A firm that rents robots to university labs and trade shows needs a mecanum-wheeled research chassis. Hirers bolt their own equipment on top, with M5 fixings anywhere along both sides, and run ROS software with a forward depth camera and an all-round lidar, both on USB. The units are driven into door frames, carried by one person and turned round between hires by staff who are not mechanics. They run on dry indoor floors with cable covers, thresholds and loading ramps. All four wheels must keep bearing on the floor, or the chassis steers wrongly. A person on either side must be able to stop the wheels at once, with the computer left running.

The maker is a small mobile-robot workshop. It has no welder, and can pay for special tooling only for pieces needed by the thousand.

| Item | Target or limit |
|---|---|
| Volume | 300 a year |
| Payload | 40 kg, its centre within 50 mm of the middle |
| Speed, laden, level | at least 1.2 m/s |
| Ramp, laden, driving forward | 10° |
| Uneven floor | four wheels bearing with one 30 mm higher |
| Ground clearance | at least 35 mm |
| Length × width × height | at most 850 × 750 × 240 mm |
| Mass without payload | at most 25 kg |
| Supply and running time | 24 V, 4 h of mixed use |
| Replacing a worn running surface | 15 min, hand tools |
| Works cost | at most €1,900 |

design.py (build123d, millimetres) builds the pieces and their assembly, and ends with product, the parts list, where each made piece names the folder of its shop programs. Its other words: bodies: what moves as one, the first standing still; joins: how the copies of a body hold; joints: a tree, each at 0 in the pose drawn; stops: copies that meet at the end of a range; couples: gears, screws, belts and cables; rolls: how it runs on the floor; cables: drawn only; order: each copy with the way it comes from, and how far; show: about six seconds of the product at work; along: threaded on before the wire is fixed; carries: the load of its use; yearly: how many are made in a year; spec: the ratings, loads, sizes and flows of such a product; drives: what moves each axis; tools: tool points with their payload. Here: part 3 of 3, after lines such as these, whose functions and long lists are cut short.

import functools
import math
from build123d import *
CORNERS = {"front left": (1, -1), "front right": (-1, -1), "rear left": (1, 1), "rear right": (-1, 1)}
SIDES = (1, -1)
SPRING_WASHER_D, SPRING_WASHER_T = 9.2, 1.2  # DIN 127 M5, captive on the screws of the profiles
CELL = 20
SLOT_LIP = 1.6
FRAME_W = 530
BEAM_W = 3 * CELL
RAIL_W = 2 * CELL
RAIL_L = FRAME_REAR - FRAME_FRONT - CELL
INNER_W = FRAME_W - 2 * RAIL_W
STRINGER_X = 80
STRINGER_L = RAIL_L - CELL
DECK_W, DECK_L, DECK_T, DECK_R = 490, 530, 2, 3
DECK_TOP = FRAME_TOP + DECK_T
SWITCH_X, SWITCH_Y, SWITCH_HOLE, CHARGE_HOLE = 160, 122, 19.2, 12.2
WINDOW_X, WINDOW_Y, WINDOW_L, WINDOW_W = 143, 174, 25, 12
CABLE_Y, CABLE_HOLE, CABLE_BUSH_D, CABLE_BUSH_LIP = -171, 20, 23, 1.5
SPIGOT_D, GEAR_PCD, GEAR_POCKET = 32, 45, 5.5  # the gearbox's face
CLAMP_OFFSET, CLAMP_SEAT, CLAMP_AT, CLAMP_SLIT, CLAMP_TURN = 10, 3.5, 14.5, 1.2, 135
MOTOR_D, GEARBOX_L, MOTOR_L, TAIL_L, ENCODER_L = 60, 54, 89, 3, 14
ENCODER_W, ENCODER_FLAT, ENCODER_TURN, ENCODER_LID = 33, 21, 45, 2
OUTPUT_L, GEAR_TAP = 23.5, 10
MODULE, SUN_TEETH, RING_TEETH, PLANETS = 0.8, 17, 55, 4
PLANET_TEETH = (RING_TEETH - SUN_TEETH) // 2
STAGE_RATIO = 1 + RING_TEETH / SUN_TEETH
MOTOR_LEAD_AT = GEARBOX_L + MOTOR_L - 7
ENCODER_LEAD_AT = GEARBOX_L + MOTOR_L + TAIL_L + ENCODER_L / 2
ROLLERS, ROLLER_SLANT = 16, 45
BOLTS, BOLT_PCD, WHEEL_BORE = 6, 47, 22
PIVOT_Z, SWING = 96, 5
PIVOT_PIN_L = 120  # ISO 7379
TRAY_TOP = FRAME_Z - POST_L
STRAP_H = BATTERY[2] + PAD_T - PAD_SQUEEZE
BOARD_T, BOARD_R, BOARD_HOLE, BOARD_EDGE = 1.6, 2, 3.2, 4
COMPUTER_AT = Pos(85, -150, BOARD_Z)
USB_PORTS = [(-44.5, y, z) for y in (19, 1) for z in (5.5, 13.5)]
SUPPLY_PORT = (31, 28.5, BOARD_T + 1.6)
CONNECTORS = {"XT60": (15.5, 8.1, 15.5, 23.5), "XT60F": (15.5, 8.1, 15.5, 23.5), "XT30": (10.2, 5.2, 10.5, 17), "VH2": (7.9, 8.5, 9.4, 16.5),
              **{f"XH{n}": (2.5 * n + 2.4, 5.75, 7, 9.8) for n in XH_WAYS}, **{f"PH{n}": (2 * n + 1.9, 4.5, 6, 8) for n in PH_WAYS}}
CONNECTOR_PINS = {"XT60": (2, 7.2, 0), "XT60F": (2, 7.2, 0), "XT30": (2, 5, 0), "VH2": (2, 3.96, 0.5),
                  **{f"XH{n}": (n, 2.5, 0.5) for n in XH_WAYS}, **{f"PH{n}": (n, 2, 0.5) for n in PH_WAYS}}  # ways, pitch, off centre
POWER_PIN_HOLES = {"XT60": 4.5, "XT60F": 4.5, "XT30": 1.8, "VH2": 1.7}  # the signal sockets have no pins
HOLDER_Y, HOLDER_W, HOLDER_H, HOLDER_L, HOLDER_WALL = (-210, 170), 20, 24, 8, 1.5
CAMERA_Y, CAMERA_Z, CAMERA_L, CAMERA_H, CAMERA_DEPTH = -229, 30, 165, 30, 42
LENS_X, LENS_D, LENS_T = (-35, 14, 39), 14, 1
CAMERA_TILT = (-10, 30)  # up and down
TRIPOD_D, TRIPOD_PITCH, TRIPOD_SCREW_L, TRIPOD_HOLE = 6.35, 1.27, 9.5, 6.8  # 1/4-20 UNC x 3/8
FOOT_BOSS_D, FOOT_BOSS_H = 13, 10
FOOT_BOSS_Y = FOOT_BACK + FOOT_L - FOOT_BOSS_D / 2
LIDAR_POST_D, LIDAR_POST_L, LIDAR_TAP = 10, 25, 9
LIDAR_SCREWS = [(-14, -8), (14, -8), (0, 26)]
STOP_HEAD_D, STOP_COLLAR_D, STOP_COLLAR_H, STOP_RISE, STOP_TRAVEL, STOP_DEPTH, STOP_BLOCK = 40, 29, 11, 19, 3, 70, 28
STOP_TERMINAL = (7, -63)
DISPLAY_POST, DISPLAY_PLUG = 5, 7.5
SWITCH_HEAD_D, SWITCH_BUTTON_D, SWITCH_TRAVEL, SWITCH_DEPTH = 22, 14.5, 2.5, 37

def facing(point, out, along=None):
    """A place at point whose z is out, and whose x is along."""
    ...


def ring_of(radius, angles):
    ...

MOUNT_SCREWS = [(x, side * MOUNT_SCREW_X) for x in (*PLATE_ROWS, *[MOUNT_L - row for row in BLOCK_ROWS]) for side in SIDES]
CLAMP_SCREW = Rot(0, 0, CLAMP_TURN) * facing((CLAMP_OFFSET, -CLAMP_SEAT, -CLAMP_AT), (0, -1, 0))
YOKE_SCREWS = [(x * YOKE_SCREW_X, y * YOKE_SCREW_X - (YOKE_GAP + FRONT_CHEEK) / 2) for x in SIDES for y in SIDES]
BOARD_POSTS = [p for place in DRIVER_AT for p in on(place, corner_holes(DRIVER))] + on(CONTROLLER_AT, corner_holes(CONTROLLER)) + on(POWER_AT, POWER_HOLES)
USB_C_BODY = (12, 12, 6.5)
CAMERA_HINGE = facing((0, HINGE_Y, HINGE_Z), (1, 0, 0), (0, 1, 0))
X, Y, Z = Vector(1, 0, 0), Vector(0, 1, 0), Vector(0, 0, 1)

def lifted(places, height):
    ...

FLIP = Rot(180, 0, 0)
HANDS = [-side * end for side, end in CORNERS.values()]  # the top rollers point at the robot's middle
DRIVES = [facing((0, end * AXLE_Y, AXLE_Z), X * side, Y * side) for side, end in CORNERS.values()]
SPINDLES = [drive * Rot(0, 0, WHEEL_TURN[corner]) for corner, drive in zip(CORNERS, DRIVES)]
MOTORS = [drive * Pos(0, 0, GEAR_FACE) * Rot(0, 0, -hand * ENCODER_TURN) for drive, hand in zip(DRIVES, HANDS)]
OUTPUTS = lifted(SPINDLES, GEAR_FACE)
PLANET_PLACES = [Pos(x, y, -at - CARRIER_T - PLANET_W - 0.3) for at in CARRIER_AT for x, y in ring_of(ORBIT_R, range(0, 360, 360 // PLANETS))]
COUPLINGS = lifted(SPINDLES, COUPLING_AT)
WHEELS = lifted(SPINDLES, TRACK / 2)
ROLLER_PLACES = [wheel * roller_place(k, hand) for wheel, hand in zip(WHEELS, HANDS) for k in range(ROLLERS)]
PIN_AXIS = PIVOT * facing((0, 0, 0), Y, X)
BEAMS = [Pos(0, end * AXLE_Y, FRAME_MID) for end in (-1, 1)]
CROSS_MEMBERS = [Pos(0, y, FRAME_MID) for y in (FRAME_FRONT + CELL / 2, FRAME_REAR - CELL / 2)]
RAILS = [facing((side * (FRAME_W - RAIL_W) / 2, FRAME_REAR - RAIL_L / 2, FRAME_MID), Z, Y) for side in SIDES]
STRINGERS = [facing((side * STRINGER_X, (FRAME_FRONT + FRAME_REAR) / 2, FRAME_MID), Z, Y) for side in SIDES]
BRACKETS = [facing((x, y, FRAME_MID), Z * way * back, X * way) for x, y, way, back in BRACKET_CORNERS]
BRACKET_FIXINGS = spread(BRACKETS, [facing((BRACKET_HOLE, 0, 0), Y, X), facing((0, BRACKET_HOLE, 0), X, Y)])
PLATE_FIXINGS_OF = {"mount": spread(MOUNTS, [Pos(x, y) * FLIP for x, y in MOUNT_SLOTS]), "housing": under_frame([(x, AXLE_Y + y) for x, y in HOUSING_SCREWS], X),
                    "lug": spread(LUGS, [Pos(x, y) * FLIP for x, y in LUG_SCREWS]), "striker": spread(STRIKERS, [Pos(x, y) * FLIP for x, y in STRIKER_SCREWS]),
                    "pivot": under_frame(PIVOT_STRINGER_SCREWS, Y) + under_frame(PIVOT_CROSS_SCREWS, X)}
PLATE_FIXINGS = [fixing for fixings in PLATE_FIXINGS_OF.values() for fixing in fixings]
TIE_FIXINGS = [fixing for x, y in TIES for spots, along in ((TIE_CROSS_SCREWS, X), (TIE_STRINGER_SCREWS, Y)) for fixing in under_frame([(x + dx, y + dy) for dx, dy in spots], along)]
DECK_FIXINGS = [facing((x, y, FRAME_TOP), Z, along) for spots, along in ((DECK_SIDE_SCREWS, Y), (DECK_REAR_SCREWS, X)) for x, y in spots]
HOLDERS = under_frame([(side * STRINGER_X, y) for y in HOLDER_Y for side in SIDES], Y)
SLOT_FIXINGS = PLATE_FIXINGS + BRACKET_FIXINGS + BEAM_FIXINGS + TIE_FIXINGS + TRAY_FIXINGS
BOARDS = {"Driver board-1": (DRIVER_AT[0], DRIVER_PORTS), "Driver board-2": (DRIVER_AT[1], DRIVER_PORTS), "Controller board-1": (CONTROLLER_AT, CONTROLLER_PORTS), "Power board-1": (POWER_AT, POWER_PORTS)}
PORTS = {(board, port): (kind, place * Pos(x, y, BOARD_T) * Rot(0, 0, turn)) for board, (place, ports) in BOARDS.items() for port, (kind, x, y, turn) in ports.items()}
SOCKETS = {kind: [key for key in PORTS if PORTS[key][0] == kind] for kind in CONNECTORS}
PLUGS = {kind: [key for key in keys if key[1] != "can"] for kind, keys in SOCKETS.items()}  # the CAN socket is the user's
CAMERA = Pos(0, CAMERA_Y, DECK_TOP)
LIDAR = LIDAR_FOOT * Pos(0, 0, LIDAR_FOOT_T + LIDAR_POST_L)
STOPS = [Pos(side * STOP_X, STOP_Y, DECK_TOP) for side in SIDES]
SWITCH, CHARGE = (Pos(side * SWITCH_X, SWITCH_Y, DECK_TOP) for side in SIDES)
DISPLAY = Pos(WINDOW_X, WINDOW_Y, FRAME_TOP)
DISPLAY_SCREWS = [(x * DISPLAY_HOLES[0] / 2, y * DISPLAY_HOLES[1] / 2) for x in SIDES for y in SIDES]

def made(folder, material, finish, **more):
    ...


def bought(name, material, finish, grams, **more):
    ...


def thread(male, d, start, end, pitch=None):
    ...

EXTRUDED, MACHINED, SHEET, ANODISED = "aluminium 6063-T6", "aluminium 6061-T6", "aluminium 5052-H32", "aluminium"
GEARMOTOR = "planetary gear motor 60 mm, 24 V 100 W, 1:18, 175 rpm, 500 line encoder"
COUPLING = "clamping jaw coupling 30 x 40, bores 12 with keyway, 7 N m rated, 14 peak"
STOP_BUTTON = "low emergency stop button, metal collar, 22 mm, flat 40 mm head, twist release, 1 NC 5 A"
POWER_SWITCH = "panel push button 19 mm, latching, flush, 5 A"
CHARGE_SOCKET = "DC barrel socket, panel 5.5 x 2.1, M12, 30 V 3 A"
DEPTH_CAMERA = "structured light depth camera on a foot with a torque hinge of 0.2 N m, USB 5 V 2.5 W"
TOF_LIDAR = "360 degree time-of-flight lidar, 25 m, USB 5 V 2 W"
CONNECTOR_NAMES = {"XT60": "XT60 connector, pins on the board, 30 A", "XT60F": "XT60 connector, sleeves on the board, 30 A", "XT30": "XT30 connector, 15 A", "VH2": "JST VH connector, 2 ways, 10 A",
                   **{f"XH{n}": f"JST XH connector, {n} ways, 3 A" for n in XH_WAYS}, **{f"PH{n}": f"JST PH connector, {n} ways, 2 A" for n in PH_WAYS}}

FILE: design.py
CLAMP_THREAD = [thread(False, 4, (CLAMP_SCREW * Pos(0, 0, -CLAMP_SEAT - CLAMP_SLIT / 2)).position, (CLAMP_SCREW * Pos(0, 0, -14)).position)]
SEMS_SCREWS = {"Plate screw": ("button head", 12, 3.1), "Bracket screw": ("button head", 10, 2.8), "Beam screw": ("socket cap", 20, 5.2)}  # head, length, grams
# Screws without a spring washer or lock nut go in with medium thread locker.
SCREWS = {"Rail screw": "ISO4762 M5x25", "Mount screw": "ISO10642 M4x16", "Motor screw": "ISO4762 M5x12", "Clamp screw": "ISO4762 M4x12", "Hub screw": "ISO4762 M5x12", "Wheel screw": "ISO7380 M4x8",
          "Yoke screw": "ISO10642 M6x20", "Tray screw": "ISO4762 M5x10", "Strap screw": "ISO7380 M4x6", "Board screw": "ISO7045 M3x6", "Computer screw": "ISO7045 M2.5x6",
          "Roller screw": "ISO7380 M3x8", "Lidar screw": "ISO4762 M3x35", "Lidar foot screw": "ISO7380 M4x12", "Display screw": "ISO7045 M2x6"}
BLACK_SCREWS = ("Clamp screw", "Motor screw", "Wheel screw")

PIECES = {
    "Axle beam": made("axle_beam", EXTRUDED, ANODISED),
    "Front cross member": made("front_cross_member", EXTRUDED, ANODISED),
    "Rear cross member": made("rear_cross_member", EXTRUDED, ANODISED),
    "Side rail": made("side_rail", EXTRUDED, ANODISED),
    "Stringer": made("stringer", EXTRUDED, ANODISED),
    "Tie plate": made("tie_plate", SHEET, ANODISED),
    "Deck": made("deck", SHEET, ANODISED),
    "Tray": made("tray", SHEET, ANODISED),
    "Tray post": made("tray_post", MACHINED, ANODISED),
    "Battery strap": made("battery_strap", SHEET, ANODISED),
    "Battery pad": made("battery_pad", "foam", "black foam"),
    "Mount plate": made("mount_plate", MACHINED, ANODISED),
    "Motor plate": made("motor_plate", MACHINED, ANODISED),
    "Bearing block": made("bearing_block", MACHINED, ANODISED),
    "Wheel shaft": made("wheel_shaft", "steel C45", "zinc steel"),
    "Wheel hub": made("wheel_hub", MACHINED, ANODISED),
    "Hub washer": made("hub_washer", "free-cutting steel 11SMnPb30", "blackened steel"),
    "Wheel plate right": made("wheel_plate_right", SHEET, ANODISED),
    "Wheel plate left": made("wheel_plate_left", SHEET, ANODISED),
    "Roller tread": made("roller_tread", "TPU", "black rubber"),
    "Roller core": made("roller_core", MACHINED, "aluminium"),
    "Roller axle": made("roller_axle", "stainless steel 303", "stainless steel"),
    "Pivot plate": made("pivot_plate", MACHINED, ANODISED),
    "Pivot yoke": made("pivot_yoke", MACHINED, ANODISED),
    "Pivot housing": made("pivot_housing", MACHINED, ANODISED),
    "Pivot collar": made("pivot_collar", "free-cutting steel 11SMnPb30", "blackened steel"),
    "Stop lug": made("stop_lug", MACHINED, ANODISED),
    "Buffer": made("buffer", "rubber NR", "black rubber"),
    "Striker": made("striker", MACHINED, ANODISED),
    "Lidar post": made("lidar_post", MACHINED, ANODISED),
    "Lidar foot": made("lidar_foot", MACHINED, ANODISED),

    "Driver board": made("driver_board", "FR4", "green plastic"),
    "Controller board": made("controller_board", "FR4", "green plastic"),
    "Power board": made("power_board", "FR4", "green plastic"),

    **{name: {"bought": size, "finish": "blackened steel" if name in BLACK_SCREWS else "stainless steel"} for name, size in SCREWS.items()},
    **{name: bought(f"{head} screw M5 x {length} with captive spring washer", "stainless steel 304", "stainless steel", grams, threads=[thread(True, 5, (0, 0, 0), (0, 0, SPRING_WASHER_T - length))])
       for name, (head, length, grams) in SEMS_SCREWS.items()},
    "Camera screw": bought("button head screw 1/4-20 x 3/8", "stainless steel 304", "stainless steel", 3.8, threads=[thread(True, TRIPOD_D, (0, 0, 0), (0, 0, -TRIPOD_SCREW_L), TRIPOD_PITCH)]),
    "Deck screw": bought("ultra-low head socket screw M4 x 6, head 7.6 x 0.9", "stainless steel 304", "stainless steel", 0.8, threads=[thread(True, 4, (0, 0, 0), (0, 0, -6))]),
    "Slot nut": bought("drop-in T-slot nut with sprung ball for profile 20, slot 6, M5, steel", "mild steel", "zinc steel", 2.1, threads=[thread(False, 5, (0, 0, 1.3), (0, 0, -3.1))]),
    "Deck nut": bought("drop-in T-slot nut with sprung ball for profile 20, slot 6, M4, steel", "mild steel", "zinc steel", 2.3, threads=[thread(False, 4, (0, 0, 1.3), (0, 0, -3.1))]),
    "Corner bracket": bought("cast corner bracket 28 x 28 for profile 20", "aluminium A380", "aluminium", 13),
    "Dowel": {"bought": "ISO2338 4x16"},
    "Clinch nut": {"bought": "CLINCH M4"},
    "Board standoff": {"bought": "STANDOFF M3x8"},
    "Computer standoff": {"bought": "STANDOFF M2.5x8"},
    "Bearing outer ring": {"bought": "BEARING 6001"},
    "Bearing inner ring": {"bought": "BEARING 6001"},
    "Main bearing outer ring": {"bought": "BEARING 6002"},
    "Main bearing inner ring": {"bought": "BEARING 6002"},
    "Pivot circlip": bought("bore circlip DIN 472 32 x 1.2, groove 33.7 x 1.3", "spring steel", "blackened spring steel", 2.2),
    "Bore circlip": bought("bore circlip DIN 472 28 x 1.2, groove 29.4 x 1.3", "spring steel", "blackened spring steel", 1.8),
    "Shaft circlip": bought("shaft circlip DIN 471 12 x 1, groove 11.5 x 1.1", "spring steel", "blackened spring steel", 0.5),
    "Coupling key": bought("parallel key DIN6885 A 4 x 4 x 10, steel C45", "steel C45", "steel", 1.1),
    "Hub key": bought("parallel key DIN6885 A 4 x 4 x 16, steel C45", "steel C45", "steel", 1.9),
    "Hub cap": bought("hole plug 16 mm, flat head 20, panel 0.8 to 3.2", "pa66", "#9a9c9e plastic", 0.95),
    "Roller bush": bought("flanged plain bush 5 x 7 x 5, flange 11, plastic", "filled pa6 with solid lubricant", "dark grey plastic", 0.22),
    "Pivot pin": bought("shoulder screw ISO 7379 12 x 120, M10", "alloy steel 42CrMo4", "blackened steel", 133, threads=[thread(True, 10, (0, 0, -PIVOT_PIN_L), (0, 0, -PIVOT_PIN_L - 16))]),
    "Pivot washer": {"bought": "ISO7089 M10"},
    "Pivot nut": {"bought": "ISO7040 M10"},
    "Cable holder": bought("snap-in cable holder for profile 20, slot 6", "PA6", "black plastic", 1.2),
    "Cable bush": bought("snap bushing (grommet) for a 20 mm hole, 2 mm panel", "PA6", "black plastic", 0.7),

    "Gearbox": bought(GEARMOTOR, "steel and aluminium", "aluminium", 420, threads=[thread(False, 5, (x, y, 0), (x, y, -GEAR_TAP)) for x, y in ring_of(GEAR_PCD / 2, range(0, 360, 90))]),
    "Motor": bought(GEARMOTOR, "steel", "black paint", 560),
    "Motor tail": bought(GEARMOTOR, "aluminium", "aluminium", 8),
    "Encoder": bought(GEARMOTOR, "ABS", "grey plastic", 15),
    "Rotor": bought(GEARMOTOR, "steel and copper", "copper", 380),
    "First carrier": bought(GEARMOTOR, "steel", "steel", 65),
    "Output carrier": bought(GEARMOTOR, "steel", "steel", 90),
    "Planet": bought(GEARMOTOR, "steel", "blackened steel", 12),
    "Coupling hub": bought(COUPLING, "aluminium", "aluminium", 28, threads=CLAMP_THREAD),
    "Spider": bought(COUPLING, "TPU", "#98481c plastic", 5),

    "Battery": bought("LiFePO4 battery 24 V 6 Ah, 8 cells, with 30 A protection board and thermistor", "cells in shrink sleeve", "#26282c plastic", 1300),
    "Computer": bought("single-board ROS computer 85 x 56, 5 V 5 A, with heat sink", "FR4", "dark green plastic", 60),
    "USB plug": bought("USB A plug on its lead", "PVC", "black plastic", 6),
    "Supply plug": bought("angled USB C plug on its lead, 5 A", "PVC", "black plastic", 3),
    "Gamepad receiver": bought("2.4 GHz gamepad receiver, USB 5 V", "ABS", "black plastic", 5),
    **{f"{kind} {half}": bought(f"{name}, {half}", "PA6", "yellow plastic" if kind.startswith("XT") else "white plastic", 3.5 if kind.startswith("XT60") else 1.2 if kind in POWER_PIN_HOLES else 0.5)
       for kind, name in CONNECTOR_NAMES.items() for half, used in (("socket", SOCKETS), ("plug", PLUGS)) if used[kind]},
    "Camera": bought(DEPTH_CAMERA, "ABS", "#38383a plastic", 250),
    "Camera foot": bought(DEPTH_CAMERA, "zinc", "black paint", 50, threads=[thread(False, TRIPOD_D, (0, FOOT_BOSS_Y, 0), (0, FOOT_BOSS_Y, FOOT_BOSS_H), TRIPOD_PITCH)]),
    "Camera lens": bought(DEPTH_CAMERA, "glass", "#b4b6b6 plastic", 0.4),
    "Camera grille": bought(DEPTH_CAMERA, "aluminium", "aluminium", 0.2),
    "Lidar base": bought(TOF_LIDAR, "ABS", "black plastic", 45, threads=[thread(False, 3, (x, y, 0), (x, y, LIDAR_TAP)) for x, y in LIDAR_SCREWS]),
    "Lidar head": bought(TOF_LIDAR, "PC", "black plastic", 15),  # a fixed cover; the mirror turns inside it
    "Stop button body": bought(STOP_BUTTON, "aluminium", "aluminium", 16, threads=[thread(True, 22, (0, 0, 0), (0, 0, -13), 1.5)]),
    "Stop button head": bought(STOP_BUTTON, "PA6", "#b5202c plastic", 9),
    "Stop button nut": bought(STOP_BUTTON, "PA6", "grey plastic", 4, threads=[thread(False, 22, (0, 0, -DECK_T), (0, 0, -DECK_T - 6), 1.5)]),
    "Stop button contacts": bought(STOP_BUTTON, "PA6", "black plastic", 25),
    "Power switch body": bought(POWER_SWITCH, "stainless steel 304", "stainless steel", 22, threads=[thread(True, 19, (0, 0, 0), (0, 0, -16), 1)]),
    "Power switch button": bought(POWER_SWITCH, "stainless steel 304", "stainless steel", 3.6),
    "Power switch nut": bought(POWER_SWITCH, "nickel brass", "nickel", 4.2, threads=[thread(False, 19, (0, 0, -DECK_T), (0, 0, -DECK_T - 3), 1)]),
    "Charge socket": bought(CHARGE_SOCKET, "nickel brass", "nickel", 6, threads=[thread(True, 12, (0, 0, 0), (0, 0, -14), 1)]),
    "Charge socket nut": bought(CHARGE_SOCKET, "nickel brass", "nickel", 2, threads=[thread(False, 12, (0, 0, -DECK_T), (0, 0, -DECK_T - 4), 1)]),
    "Display": bought("OLED display module 0.91 inch, 3.3 V 0.1 W, on M2 posts", "FR4 and glass", "black plastic", 8, threads=[thread(False, 2, (x, y, 0), (x, y, -DISPLAY_POST - BOARD_T)) for x, y in DISPLAY_SCREWS]),
}


def copies(piece, group=0, each=1):
    """The names of a piece's copies, which come in groups of each."""
    return [f"{piece}-{group * each + k + 1}" for k in range(each)]


def copy(piece, index=0):
    return f"{piece}-{index + 1}"


def every(piece, count):
    return copies(piece, 0, count)


def plates(i):
    """Inner and outer plate of wheel i."""
    return copies("Wheel plate right" if HANDS[i] > 0 else "Wheel plate left", i // 2, 2)


def bearing(n):
    return [copy("Bearing outer ring", n), copy("Bearing inner ring", n)]


def main_bearing(n):
    return [copy("Main bearing outer ring", n), copy("Main bearing inner ring", n)]


def axis_of(place):
    return place.z_axis.direction


PROFILES = {"Axle beam-1": (BEAMS[0], FRAME_W, BEAM_W), "Axle beam-2": (BEAMS[1], FRAME_W, BEAM_W),
            "Front cross member-1": (CROSS_MEMBERS[0], FRAME_W, CELL), "Rear cross member-1": (CROSS_MEMBERS[1], INNER_W, CELL),
            **{copy("Side rail", k): (rail, RAIL_L, RAIL_W) for k, rail in enumerate(RAILS)}, **{copy("Stringer", k): (bar, STRINGER_L, CELL) for k, bar in enumerate(STRINGERS)}}


def nuts_in(name):
    """The nuts that lie in a profile's slots."""
    place, length, width = PROFILES[name]
    spots = {copy(piece, k): (place.inverse() * fixing).position for piece, fixings in (("Slot nut", SLOT_FIXINGS), ("Deck nut", DECK_FIXINGS))
             for k, fixing in enumerate(lifted(fixings, -SLOT_LIP))}
    return [nut for nut, spot in spots.items() if abs(spot.X) < length / 2 and abs(spot.Y) < width / 2]


MOTOR_CASE = ("Gearbox", "Motor", "Motor tail", "Encoder")
PLATE_SCREWS = {plate: [copy("Plate screw", PLATE_FIXINGS.index(fixing)) for fixing in fixings] for plate, fixings in PLATE_FIXINGS_OF.items()}
TIE_PLATE_SCREWS = every("Bracket screw", len(BRACKET_FIXINGS + TIE_FIXINGS))[len(BRACKET_FIXINGS):]


def drive_case(i):
    """What stands still in drive unit i."""
    return ([copy(piece, i) for piece in (*MOTOR_CASE, "Mount plate", "Motor plate", "Dowel", "Bearing block", "Bore circlip", "Bearing outer ring", "Main bearing outer ring")]
            + copies("Mount screw", i, len(MOUNT_SCREWS)) + copies("Motor screw", i, 4) + copies("Plate screw", i, 4))


def hinge(name, on_body, moves, place, **more):
    return {"name": name, "type": "hinge", "on": on_body, "moves": moves, "at": place.position, "axis": axis_of(place), **more}


def push_button(name, place, travel):
    return {"name": name, "type": "slide", "on": "frame", "moves": name, "at": place.position, "axis": -Z, "range": [0, travel]}


def mesh(follows, drive, ratio, between):
    return {"follows": follows, "drive": drive, "ratio": ratio, "between": between, "unit": True}


bodies = {"frame": ["Front cross member-1"],
          "rear axle": ["Axle beam-2", "Pivot housing-1", "Dowel-5", *nuts_in("Axle beam-2"), *PLATE_SCREWS["housing"], *PLATE_SCREWS["lug"], *drive_case(2), *drive_case(3),
                        *copies("Main bearing outer ring", 2, 2), *every("Pivot circlip", 2), *every("Stop lug", 2), *every("Buffer", 2)],
          "left stop": ["Stop button head-1"], "right stop": ["Stop button head-2"], "power button": ["Power switch button-1"],
          "camera": ["Camera-1", *every("Camera lens", len(LENS_X)), *every("Camera grille", 2)]}
joints = [hinge("pendulum", "frame", "rear axle", PIN_AXIS, range=[-SWING, SWING], holds_by="load"),  # uneven ground swings it, with all wheels down
          hinge("camera tilt", "frame", "camera", CAMERA * CAMERA_HINGE, range=list(CAMERA_TILT), holds_by=["Camera foot-1", "Camera-1"]),  # set by hand
          push_button("left stop", STOPS[0], STOP_TRAVEL), push_button("right stop", STOPS[1], STOP_TRAVEL),  # they latch, and a twist lets them go
          push_button("power button", SWITCH, SWITCH_TRAVEL)]
joins = [["Cable bush-1", "Deck-1", "snap"], ["Battery pad-1", "Tray-1", "glue"],
         *[[ring, "Pivot housing-1", "press"] for ring in copies("Main bearing outer ring", 2, 2)],
         *[[collar, ring, "press"] for collar, ring in zip(every("Pivot collar", 2), copies("Main bearing inner ring", 2, 2))],
         *[[clip, "Pivot housing-1", "snap"] for clip in every("Pivot circlip", 2)],
         *[[copy("Dowel", k), plate, "press"] for k, plate in enumerate([*every("Mount plate", 4), "Pivot housing-1", "Pivot plate-1"])],
         *[[copy("Buffer", k), copy("Stop lug", k), "glue"] for k in range(2)],
         *[[name, "Tray-1", "press"] for name in every("Board standoff", len(BOARD_POSTS)) + every("Computer standoff", 4) + every("Clinch nut", 4)],  # self-clinching
         *[[name, "Deck-1", "press"] for name in copies("Clinch nut", 2, 2)],  # under the lidar's foot
         *[[plug, "Computer-1", "press"] for plug in every("USB plug", 3) + ["Gamepad receiver-1", "Supply plug-1"]],  # sprung contacts hold them
         *[[copy("Cable holder", k), copy("Stringer", k % 2), "snap"] for k in range(len(HOLDERS))],
         *[[copy(f"{kind} socket", k), board, "solder"] for kind, keys in SOCKETS.items() for k, (board, _) in enumerate(keys)],
         *[[copy(f"{kind} plug", k), copy(f"{kind} socket", SOCKETS[kind].index(key)), "press"] for kind, keys in PLUGS.items() for k, key in enumerate(keys)]]  # sprung pins and latches hold them
couples, drives = [], []

for i, (corner, (side, end)) in enumerate(CORNERS.items()):
    wheel, rotor, stage, base = f"{corner} wheel", f"{corner} rotor", f"{corner} first stage", "frame" if end < 0 else "rear axle"
    along = facing(WHEELS[i].position, X)  # a positive turn drives forward
    bodies[wheel] = ([copy(piece, i) for piece in ("Output carrier", "Spider", "Bearing inner ring", "Main bearing inner ring", "Wheel shaft", "Shaft circlip", "Coupling key", "Hub key",
                                                   "Wheel hub", "Hub washer", "Hub screw", "Hub cap")]
                     + plates(i) + copies("Coupling hub", i, 2) + copies("Clamp screw", i, 2) + copies("Wheel screw", i, 2 * BOLTS) + copies("Roller axle", i, ROLLERS) + copies("Roller screw", i, 2 * ROLLERS))
    bodies[rotor], bodies[stage] = [copy("Rotor", i)], [copy("First carrier", i)]
    joints += [hinge(wheel, base, wheel, along), hinge(stage, base, stage, facing(OUTPUTS[i].position, X)), hinge(rotor, base, rotor, facing(OUTPUTS[i].position, X))]
    couples += [mesh(stage, wheel, STAGE_RATIO, [copy("First carrier", i), copy("Planet", 2 * PLANETS * i)]),
                mesh(rotor, stage, STAGE_RATIO, [copy("Rotor", i), copy("Planet", 2 * PLANETS * i + PLANETS)])]
    for k, place in enumerate(PLANET_PLACES):
        planet, name, first = f"{corner} planet {k + 1}", copy("Planet", 2 * PLANETS * i + k), k >= PLANETS
        bodies[planet] = [name]
        joints.append(hinge(planet, stage if first else wheel, planet, facing((OUTPUTS[i] * place).position, X)))
        couples.append(mesh(planet, stage if first else wheel, -RING_TEETH / PLANET_TEETH, [name, copy("Gearbox", i)]))
    drives.append({"joint": wheel, "by": [copy("Motor", i), copy("Rotor", i)], "rated": 4.4, "peak": 9, "speed": 1050, "brake": False})
    joins += [[copy("Bearing outer ring", i), copy("Bearing block", i), "press"], *[[copy(ring, i), copy("Wheel shaft", i), "press"] for ring in ("Bearing inner ring", "Main bearing inner ring")]]
    joins += [[copy("Bore circlip", i), copy("Bearing block", i), "snap"], [copy("Shaft circlip", i), copy("Wheel shaft", i), "snap"], [copy("Hub cap", i), copy("Wheel hub", i), "snap"]]
    joins += [[hub, copy(shaft, i), "clamp"] for hub, shaft in zip(copies("Coupling hub", i, 2), ("Output carrier", "Wheel shaft"))]
    for k in range(ROLLERS):
        n, roller = ROLLERS * i + k, f"{corner} roller {k + 1}"
        bodies[roller] = [copy("Roller core", n), copy("Roller tread", n), *copies("Roller bush", n, 2)]
        joints.append(hinge(roller, wheel, roller, ROLLER_PLACES[n]))
        joins += [[copy("Roller tread", n), copy("Roller core", n), "overmould"], *[[bush, copy("Roller core", n), "press"] for bush in copies("Roller bush", n, 2)]]


# ---------------------------------------------------------------- order of assembly
def put(names, way=None, travel=0):
    step = {"put": [names] if isinstance(names, str) else names}
    return step if way is None else {**step, "from": way, "travel": travel}


def group(name, steps, way, travel):
    return [{"group": name, "steps": steps}, put("@" + name, way, travel)]


def with_nuts(name):
    place, length, _ = PROFILES[name]
    return [put(name), put(nuts_in(name), place.x_axis.direction, length + 10)]


def with_brackets(name, k):
    """A rail or stringer with a corner bracket at each end, screwed on while nothing stands in the driver's way."""
    steps = with_nuts(name)
    for n in (k, k + len(BRACKETS) // 2):
        way = axis_of(BRACKET_FIXINGS[2 * n + 1])
        steps += [put(copy("Corner bracket", n), way, 10), put(copy("Bracket screw", 2 * n + 1), way, 30)]
    return steps


def doweled(plate, k):
    return [put(plate), put(copy("Dowel", k), Z, 10)]


def fit_drive(i):
    corner, out, key = list(CORNERS)[i], axis_of(DRIVES[i]), SPINDLES[i].x_axis.direction
    shaft = [put(copy("Wheel shaft", i)), put(main_bearing(i), -out, 60)]
    block = [put(copy("Bearing block", i)), put(bearing(i), out, 45), put(copy("Bore circlip", i), out, 40),
             *group(f"{corner} shaft", shaft, out, 60), put(copy("Shaft circlip", i), -out, 20), put([copy("Coupling key", i), copy("Hub key", i)], key, 10)]
    unit = [put([copy(piece, i) for piece in (*MOTOR_CASE, "Rotor", "First carrier", "Output carrier")] + copies("Planet", i, 2 * PLANETS)),
            put(copy("Motor plate", i), out, 30), put(copies("Motor screw", i, 4), out, 20), put([*copies("Coupling hub", i, 2), copy("Spider", i)], out, 20),
            *group(f"{corner} block", block, out, 20),
            *[put(screw, axis_of(COUPLINGS[i] * turn * CLAMP_SCREW), 15) for screw, turn in zip(copies("Clamp screw", i, 2), (Pos(), FLIP))],
            *group(f"{corner} mount", doweled(copy("Mount plate", i), i), Z, 10), put(copies("Mount screw", i, len(MOUNT_SCREWS)), Z, 20)]
    return [*group(f"{corner} drive", unit, -Z, 80), put(copies("Plate screw", i, 4), -Z, 70)]


def fit_wheel(i):
    corner, out = list(CORNERS)[i], axis_of(DRIVES[i])
    steps = [put(copy("Wheel hub", i))]
    for k, (plate, way) in enumerate(zip(plates(i), (-out, out))):
        steps += [put(plate, way, 25), put(copies("Wheel screw", 2 * i + k, BOLTS), way, 15)]
    for n in range(ROLLERS * i, ROLLERS * (i + 1)):
        along = axis_of(ROLLER_PLACES[n])
        roller = [put(copy("Roller core", n)), put(copy("Roller tread", n), along, 50),  # it is moulded round the core
                  *[put(bush, along * side, 10) for bush, side in zip(copies("Roller bush", n, 2), SIDES)], put(copy("Roller axle", n), along, 50)]
        steps += [*group(f"roller {n + 1}", roller, ROLLER_PLACES[n].x_axis.direction, 20), *[put(screw, along * side, 10) for screw, side in zip(copies("Roller screw", n, 2), SIDES)]]
    return [*group(f"{corner} wheel", steps, out, 60), put(copy("Hub washer", i), out, 40), put(copy("Hub screw", i), out, 50), put(copy("Hub cap", i), out, 15)]


def fit_board(name):
    sockets = [copy(f"{kind} socket", k) for kind, keys in SOCKETS.items() for k, key in enumerate(keys) if key[0] == name]
    return group(name.lower(), [put(name), put(sockets, Z, 20)], Z, 30)


def plugs(*ports):
    return [copy(f"{kind} plug", k) for kind, keys in PLUGS.items() for k, (_, port) in enumerate(keys) if port in ports]


# The motors' and encoders' plugs go in from above before the deck is on; the deck's own, and last the battery's, through its opening.
TRAY_PLUGS = plugs("supply", "signals", "front driver", "rear driver", "computer", "controller", "usb")
FRAME_PLUGS, DECK_PLUGS = plugs("motor a", "motor b", *CORNERS), plugs("charger", "switch", "left stop", "right stop", "display")
TRAY_STEPS = [put("Tray-1"), put(every("Board standoff", len(BOARD_POSTS)) + every("Computer standoff", 4) + every("Clinch nut", 4), -Z, 12),
              *[step for name in BOARDS for step in fit_board(name)], put(every("Board screw", len(BOARD_POSTS)), Z, 15),
              put("Computer-1", Z, 20), put(every("Computer screw", 4), Z, 25), put(["USB plug-1", "Gamepad receiver-1"], -X, 15), put("Supply plug-1", Y, 8), put(TRAY_PLUGS, Z, 20),
              put("Battery pad-1", Z, 30), put("Battery-1", Z, 40), put("Battery strap-1", Z, 50), put(every("Strap screw", 4), Z, 50)]
DECK_STEPS = [put("Deck-1"), put(copies("Clinch nut", 2, 2), -Z, 12), put("Cable bush-1", Z, 10),
              *[step for k in range(2) for step in (put([copy("Stop button body", k), copy("Stop button head", k)], Z, 20), put(copy("Stop button nut", k), -Z, 15), put(copy("Stop button contacts", k), -Z, 10))],
              put(["Power switch body-1", "Power switch button-1"], Z, 45), put("Power switch nut-1", -Z, 45), put("Charge socket-1", Z, 25), put("Charge socket nut-1", -Z, 25),
              put("Display-1", -Z, 10), put(every("Display screw", 4), Z, 10), put(["Camera foot-1", "Camera-1", *every("Camera lens", 3), *every("Camera grille", 2)], Z, 10), put("Camera screw-1", -Z, 15),
              *group("lidar", [put("Lidar foot-1"), put(every("Lidar post", 3), Z, 10), put(["Lidar base-1", "Lidar head-1"], Z, 20), put(every("Lidar screw", 3), -Z, 45)], Z, 45),
              put(every("Lidar foot screw", 2), Z, 80)]
HOUSING_STEPS = [*doweled("Pivot housing-1", 4),
                 *[step for k, way in enumerate((-Y, Y)) for step in (put(copy("Pivot circlip", k), way, 15),
                                                                      *group(f"pivot bearing {k + 1}", [put(copy("Pivot collar", k)), put(main_bearing(4 + k), -way, 35)], way, 35))]]
PIVOT_STEPS = [put("Pivot yoke-1"), *group("housing", HOUSING_STEPS, Z, 45), put("Pivot pin-1", -Y, PIVOT_PIN_L + 25), put("Pivot washer-1", Y, 20), put("Pivot nut-1", Y, 20),
               *group("pivot plate", doweled("Pivot plate-1", 5), Z, 10), put(every("Yoke screw", len(YOKE_SCREWS)), Z, 25)]
order = [*with_nuts("Front cross member-1"),
         *[step for k, name in enumerate([*every("Side rail", 2), *every("Stringer", 2)]) for step in group(name.lower(), with_brackets(name, k), Y, 30)],
         *group("rear cross member", with_nuts("Rear cross member-1"), Y, 30), put(every("Rail screw", 4), -Y, 30),
         *[put(copy("Bracket screw", 2 * n), axis_of(BRACKET_FIXINGS[2 * n]), 30) for n in range(len(BRACKETS))],
         *group("front beam", with_nuts("Axle beam-1"), -Y, 20), put(every("Beam screw", 4), Y, 30),
         put(every("Tie plate", 2), -Z, 10), put(TIE_PLATE_SCREWS, -Z, 15), *fit_drive(0), *fit_drive(1),
         *group("pivot", PIVOT_STEPS, -Z, 20), put(PLATE_SCREWS["pivot"], -Z, 15), put(every("Striker", 2), -Z, 10), put(PLATE_SCREWS["striker"], -Z, 15),
         *group("rear beam", with_nuts("Axle beam-2"), Z, 25), put(PLATE_SCREWS["housing"], -Z, 55),
         *[step for k in range(2) for step in group(f"stop {k + 1}", [put(copy("Stop lug", k)), put(copy("Buffer", k), Z, 20)], -Z, 20)],
         put(PLATE_SCREWS["lug"], -Z, 30), *fit_drive(2), *fit_drive(3),
         put(every("Cable holder", len(HOLDERS)), -Z, 10), put(every("Tray post", 4), -Z, 10), *group("tray", TRAY_STEPS, -Z, 60), put(every("Tray screw", 4), -Z, 15), put(FRAME_PLUGS, Z, 60),
         *group("deck", DECK_STEPS, Z, 80), put(every("Deck screw", len(DECK_FIXINGS)), Z, 10), put(DECK_PLUGS, Z, 20),
         {**put(["USB plug-2", "USB plug-3"]), "path": [-X * 35, -Y * 220]},  # from the front, between the motors
         *[step for i in range(len(CORNERS)) for step in fit_wheel(i)], put(plugs("battery"), Z, 60)]


# ---------------------------------------------------------------- cables
BEND = 3.2  # radius over diameter
MOTOR_LEVEL, ENCODER_LEVEL, FEED_LEVEL, SIGNAL_LEVEL, TOP_LEVEL, STOP_LEVEL = 110, 101, 110, 96, 115, 92
BEAM_LEVEL = 104  # the highest that a lead lies under a beam or a tie plate's screws
CAMERA_LEVEL, CAMERA_LOOP = 117, 26


def lead(d, colour, *corners, starts_on="frame"):
    """A cable along straight runs, with a bend at each corner."""
    corners = [Vector(*c) for c in corners]
    ways = [(b - a).normalized() for a, b in zip(corners, corners[1:])]
    points = [(corners[0], ways[0])]
    for corner, before, after in zip(corners[1:], ways, ways[1:]):
        run = BEND * d * math.tan(math.radians(before.get_angle(after)) / 2)
        points += [(corner - before * run, before), (corner + after * run, after)]
    points.append((corners[-1], ways[-1]))
    points = [p for p, following in zip(points, points[1:]) if (following[0] - p[0]).length > 2 or p is points[0]] + points[-1:]
    return {"d": d, "finish": f"{colour} rubber", "through": [[starts_on if k < 3 else "frame", at, way] for k, (at, way) in enumerate(points)]}


def into(board, port, level, shift=0):
    """The last two corners of a cable that comes down into its plug from a level."""
    kind, place = PORTS[board, port]
    top = (place * Pos(shift, 0, CONNECTORS[kind][3])).position
    return [(top.X, top.Y, level), top]


def out_of(board, port, level, shift=0):
    return into(board, port, level, shift)[::-1]


def from_motor(i, radius, behind, level, lane):
    """A lead that leaves gearmotor i and runs through the holder under its stringer; the rear ones hang in a loop on the way."""
    side, end = list(CORNERS.values())[i]
    start, holder, x = (MOTORS[i] * Pos(0, radius, -behind)).position, HOLDER_Y[end > 0], side * (STRINGER_X + lane)
    top = min(level - 3 * (end > 0), BEAM_LEVEL)
    bend = start + Vector(0, -end, 1) * (top - start.Z)
    way = [(start.X, bend.Y - 18, top), ((start.X + x) / 2, holder + 55, level - 22)] if end > 0 else [(start.X, bend.Y + 17, top)]
    return [start, bend, *way, (x, holder + end * 14, level if end > 0 else top), (x, holder - end * 18, level)]


def motor_lead(i, board, port, *way):
    return lead(5.5, "black", *from_motor(i, MOTOR_D / 2 + 2, MOTOR_LEAD_AT, MOTOR_LEVEL, 4), *[(x, y, MOTOR_LEVEL) for x, y in way],
                *into(board, port, MOTOR_LEVEL), starts_on="frame" if i < 2 else "rear axle")


def encoder_lead(i, *way):
    return lead(3.5, "grey", *from_motor(i, ENCODER_W / 2 + 1.5, ENCODER_LEAD_AT, ENCODER_LEVEL, -4), *[(x, y, ENCODER_LEVEL) for x, y in way],
                *into("Controller board-1", list(CORNERS)[i], ENCODER_LEVEL), starts_on="frame" if i < 2 else "rear axle")


def into_usb(k, back, level=None):
    tail = (COMPUTER_AT * Pos(*USB_PORTS[k]) * Pos(-18, 0, 0)).position
    return [(tail.X - back, tail.Y, level), tail - X * back, tail] if level else [tail - X * back, tail]


def feed(port, driver, colour, level, *way):
    """One core from the power board to a driver."""
    shift = CONNECTOR_PINS["XT60"][1] / 2 * (1 if colour == "red" else -1)
    return lead(3.6, colour, *out_of("Power board-1", port, level, shift), *[(x + shift, y, level) for x, y in way], *into(driver, "supply", level, shift))


def stop_lead(k, way, *spots):
    """One of the two cores from stop button k to its own plug."""
    at, level = (STOPS[k] * Pos(way * STOP_TERMINAL[0], 2 - STOP_BLOCK / 2, STOP_TERMINAL[1])).position, STOP_LEVEL + 1.5 * way * SIDES[k]
    return lead(1.6, "yellow", at, at - Y * 20, *[(x, y, level) for x, y in spots], *into("Power board-1", ("left stop", "right stop")[k], level, -way))


def switch_lead(way):
    tab, level = SWITCH.position + Vector(way * 4.75, 0, -SWITCH_DEPTH), STOP_LEVEL + 3 - 1.5 * way
    return lead(1.8, "red", tab, (tab.X, SWITCH_Y, level), (STRINGER_X, 106 - 2 * way, level), *into("Power board-1", "switch", ENCODER_LEVEL, -way * 2.5))


def charge_lead(way, colour):
    tag, plug = CHARGE.position + Vector(way * 2, 0, -18.5), into("Power board-1", "charger", TOP_LEVEL, -way * 1.25)
    return lead(1.8, colour, tag, (tag.X, SWITCH_Y, TOP_LEVEL), (tag.X, plug[0][1], TOP_LEVEL), *plug)


def camera_lead():
    """It lies in a slack loop under the deck, which feeds it through the bush as the camera tilts."""
    y, plug = CABLE_Y - 3.5, into_usb(3, 20, CAMERA_LEVEL)
    loop = [(0, y, CAMERA_LEVEL), (CAMERA_LOOP, y, CAMERA_LEVEL), (CAMERA_LOOP, y + CAMERA_LOOP, CAMERA_LEVEL)]
    return lead(3.5, "black", CAMERA_OUTLET, (0, y, CAMERA_OUTLET.Z), *loop, *plug, starts_on="camera")


BATTERY_TOP = TRAY_TOP + STRAP_H
COMPUTER_SUPPLY = (COMPUTER_AT * Pos(*SUPPLY_PORT) * Pos(0, USB_C_BODY[1] / 2, USB_C_BODY[2] / 2)).position
CAMERA_OUTLET = Vector(0, CAMERA_Y + CAMERA_DEPTH, DECK_TOP + CAMERA_Z - 8)
LIDAR_OUTLET = Vector(0, CABLE_Y + 4.5, LIDAR.position.Z)
DISPLAY_OUTLET = DISPLAY.position - Z * (DISPLAY_POST + DISPLAY_PLUG)

# Rails
#   battery  24 V (29.2 V charged), 30 A fuse on the power board; the charge socket feeds it through a 3 A fuse
#   logic    24 V, 3 A fuse, through the power button: feeds the 5 V converter and the stop chain
#   chain    logic through the two stop buttons in series: charges the drivers' capacitors through 22 ohms
#   run      chain, once the controller arms it on a fresh command: holds the drive relay, the four motor relays and the gate drivers
#   drive    24 V, 27 A, through the drive relay; a chopper and 1.65 ohms hold it under 32 V when the battery takes no charge
#   5 V      5 A from the converter on the power board: computer 3 A with camera 0.5 A and lidar 0.4 A on its USB ports; controller 0.3 A
#   3.3 V    0.2 A from the controller's regulator: microcontroller, inertial sensor, CAN, encoders, display
# Motors     front pair on driver 1, rear pair on driver 2: 5.5 A rated; 2 x 1.5 mm2 each on XT30, 2 x 2.5 mm2 to each driver on XT60 for 22 A.
#            The controller reads each current both ways, driving or braking, and holds a motor to 11 A and the battery to 28 A; the driver cuts off at 14 A.
#            Stopped, switched off or flat, each motor lies on 1 ohm: 12 A at full speed, and a creep of 0.1 m/s at most with 40 kg on 5 degrees.
# Encoders   3.3 V, A, B and ground, to the controller's timers. Each driver takes its PWM and run, and returns its currents, on nine cores.
cables = [
    *[lead(4, colour, *out_of("Power board-1", "battery", level, shift), (x, 70, level), (x, 70, BATTERY_TOP)) for colour, shift, level, x in (("red", 3.6, 113, 26), ("black", -3.6, 119, 34))],
    *[feed("front driver", "Driver board-1", colour, FEED_LEVEL, (-45, -15), (-102, -55)) for colour in ("red", "black")],
    feed("rear driver", "Driver board-2", "red", TOP_LEVEL), feed("rear driver", "Driver board-2", "black", FEED_LEVEL),
    motor_lead(0, "Driver board-1", "motor b", (-61, -192)), motor_lead(1, "Driver board-1", "motor a"),
    motor_lead(2, "Driver board-2", "motor a", (-61, 152)), motor_lead(3, "Driver board-2", "motor b"),
    encoder_lead(0, (-40, -186), (-91.5, -150), (-91.5, -82)), encoder_lead(1, (-120, -160), (-120, -90)),
    encoder_lead(2, (-60, 140), (-70, 100), (-84, 35)), encoder_lead(3, (-120, 125), (-120, 40)),
    lead(4.2, "grey", *out_of("Controller board-1", "front driver", SIGNAL_LEVEL), *into("Driver board-1", "signals", SIGNAL_LEVEL)),
    lead(4.2, "grey", *out_of("Controller board-1", "rear driver", SIGNAL_LEVEL), (-122, 44, SIGNAL_LEVEL), *into("Driver board-2", "signals", SIGNAL_LEVEL)),
    lead(4, "red", *out_of("Power board-1", "controller", SIGNAL_LEVEL), *into("Controller board-1", "supply", SIGNAL_LEVEL)),
    lead(4.5, "red", *out_of("Power board-1", "computer", FEED_LEVEL), (40, COMPUTER_SUPPLY.Y, FEED_LEVEL), (COMPUTER_SUPPLY.X, COMPUTER_SUPPLY.Y, FEED_LEVEL), COMPUTER_SUPPLY),
    lead(3.5, "black", *out_of("Controller board-1", "usb", ENCODER_LEVEL), (-35, -105, ENCODER_LEVEL), *into_usb(1, 20)),
    lead(3.2, "black", LIDAR_OUTLET, (0, LIDAR_OUTLET.Y, 124), *into_usb(2, 40, 124)),
    camera_lead(),
    lead(3, "grey", DISPLAY_OUTLET, (WINDOW_X, WINDOW_Y, TOP_LEVEL), (40, 130, TOP_LEVEL), (-8, 90, TOP_LEVEL), (-8, 10, TOP_LEVEL), *into("Controller board-1", "display", TOP_LEVEL)),
    switch_lead(1), switch_lead(-1), charge_lead(1, "red"), charge_lead(-1, "black"),
    *[stop_lead(0, way, (14, 130)) for way in SIDES], *[stop_lead(1, way, (-53, 138), (-53, 95)) for way in SIDES],
]

WHEEL_JOINTS = [f"{corner} wheel" for corner in CORNERS]

product = {
    "name": "Mecanum research chassis with a pendulum rear axle",
    "yearly": 300,
    "pieces": PIECES,
    "bodies": bodies,
    "joins": joins,
    "joints": joints,
    "stops": [{"joint": "pendulum", "at": -side * SWING, "between": [copy("Buffer", k), copy("Striker", k)]} for k, side in enumerate(SIDES)]
             + [{"joint": "camera tilt", "at": end, "between": ["Camera-1", "Camera foot-1"]} for end in CAMERA_TILT],
    "couples": couples,
    "drives": drives,
    "rolls": {"along": [0, -1, 0], "wheels": [[wheel, *copies("Roller tread", i, ROLLERS)] for i, wheel in enumerate(WHEEL_JOINTS)]},  # it also runs sideways and turns on the spot
    "tools": [{"on": "Deck-1", "at": [0, -40, DECK_TOP], "payload_kg": 40}],
    "carries": [{"on": ["Deck-1"], "newtons": 392}],
    "cables": cables,
    "order": order,
    "show": [{"move": {"roll": 480}, "seconds": 1.8}, {"move": {"roll": 0}, "seconds": 1.8},
             *[{"move": {"pendulum": angle}, "seconds": seconds} for angle, seconds in ((SWING, 0.6), (-SWING, 1), (0, 0.6))],
             {"move": {"left stop": STOP_TRAVEL}, "seconds": 0.3}],
    "spec": {"size": [668, 767, 214], "grams": 19000, "volts": 24, "run_hours": 4},
}
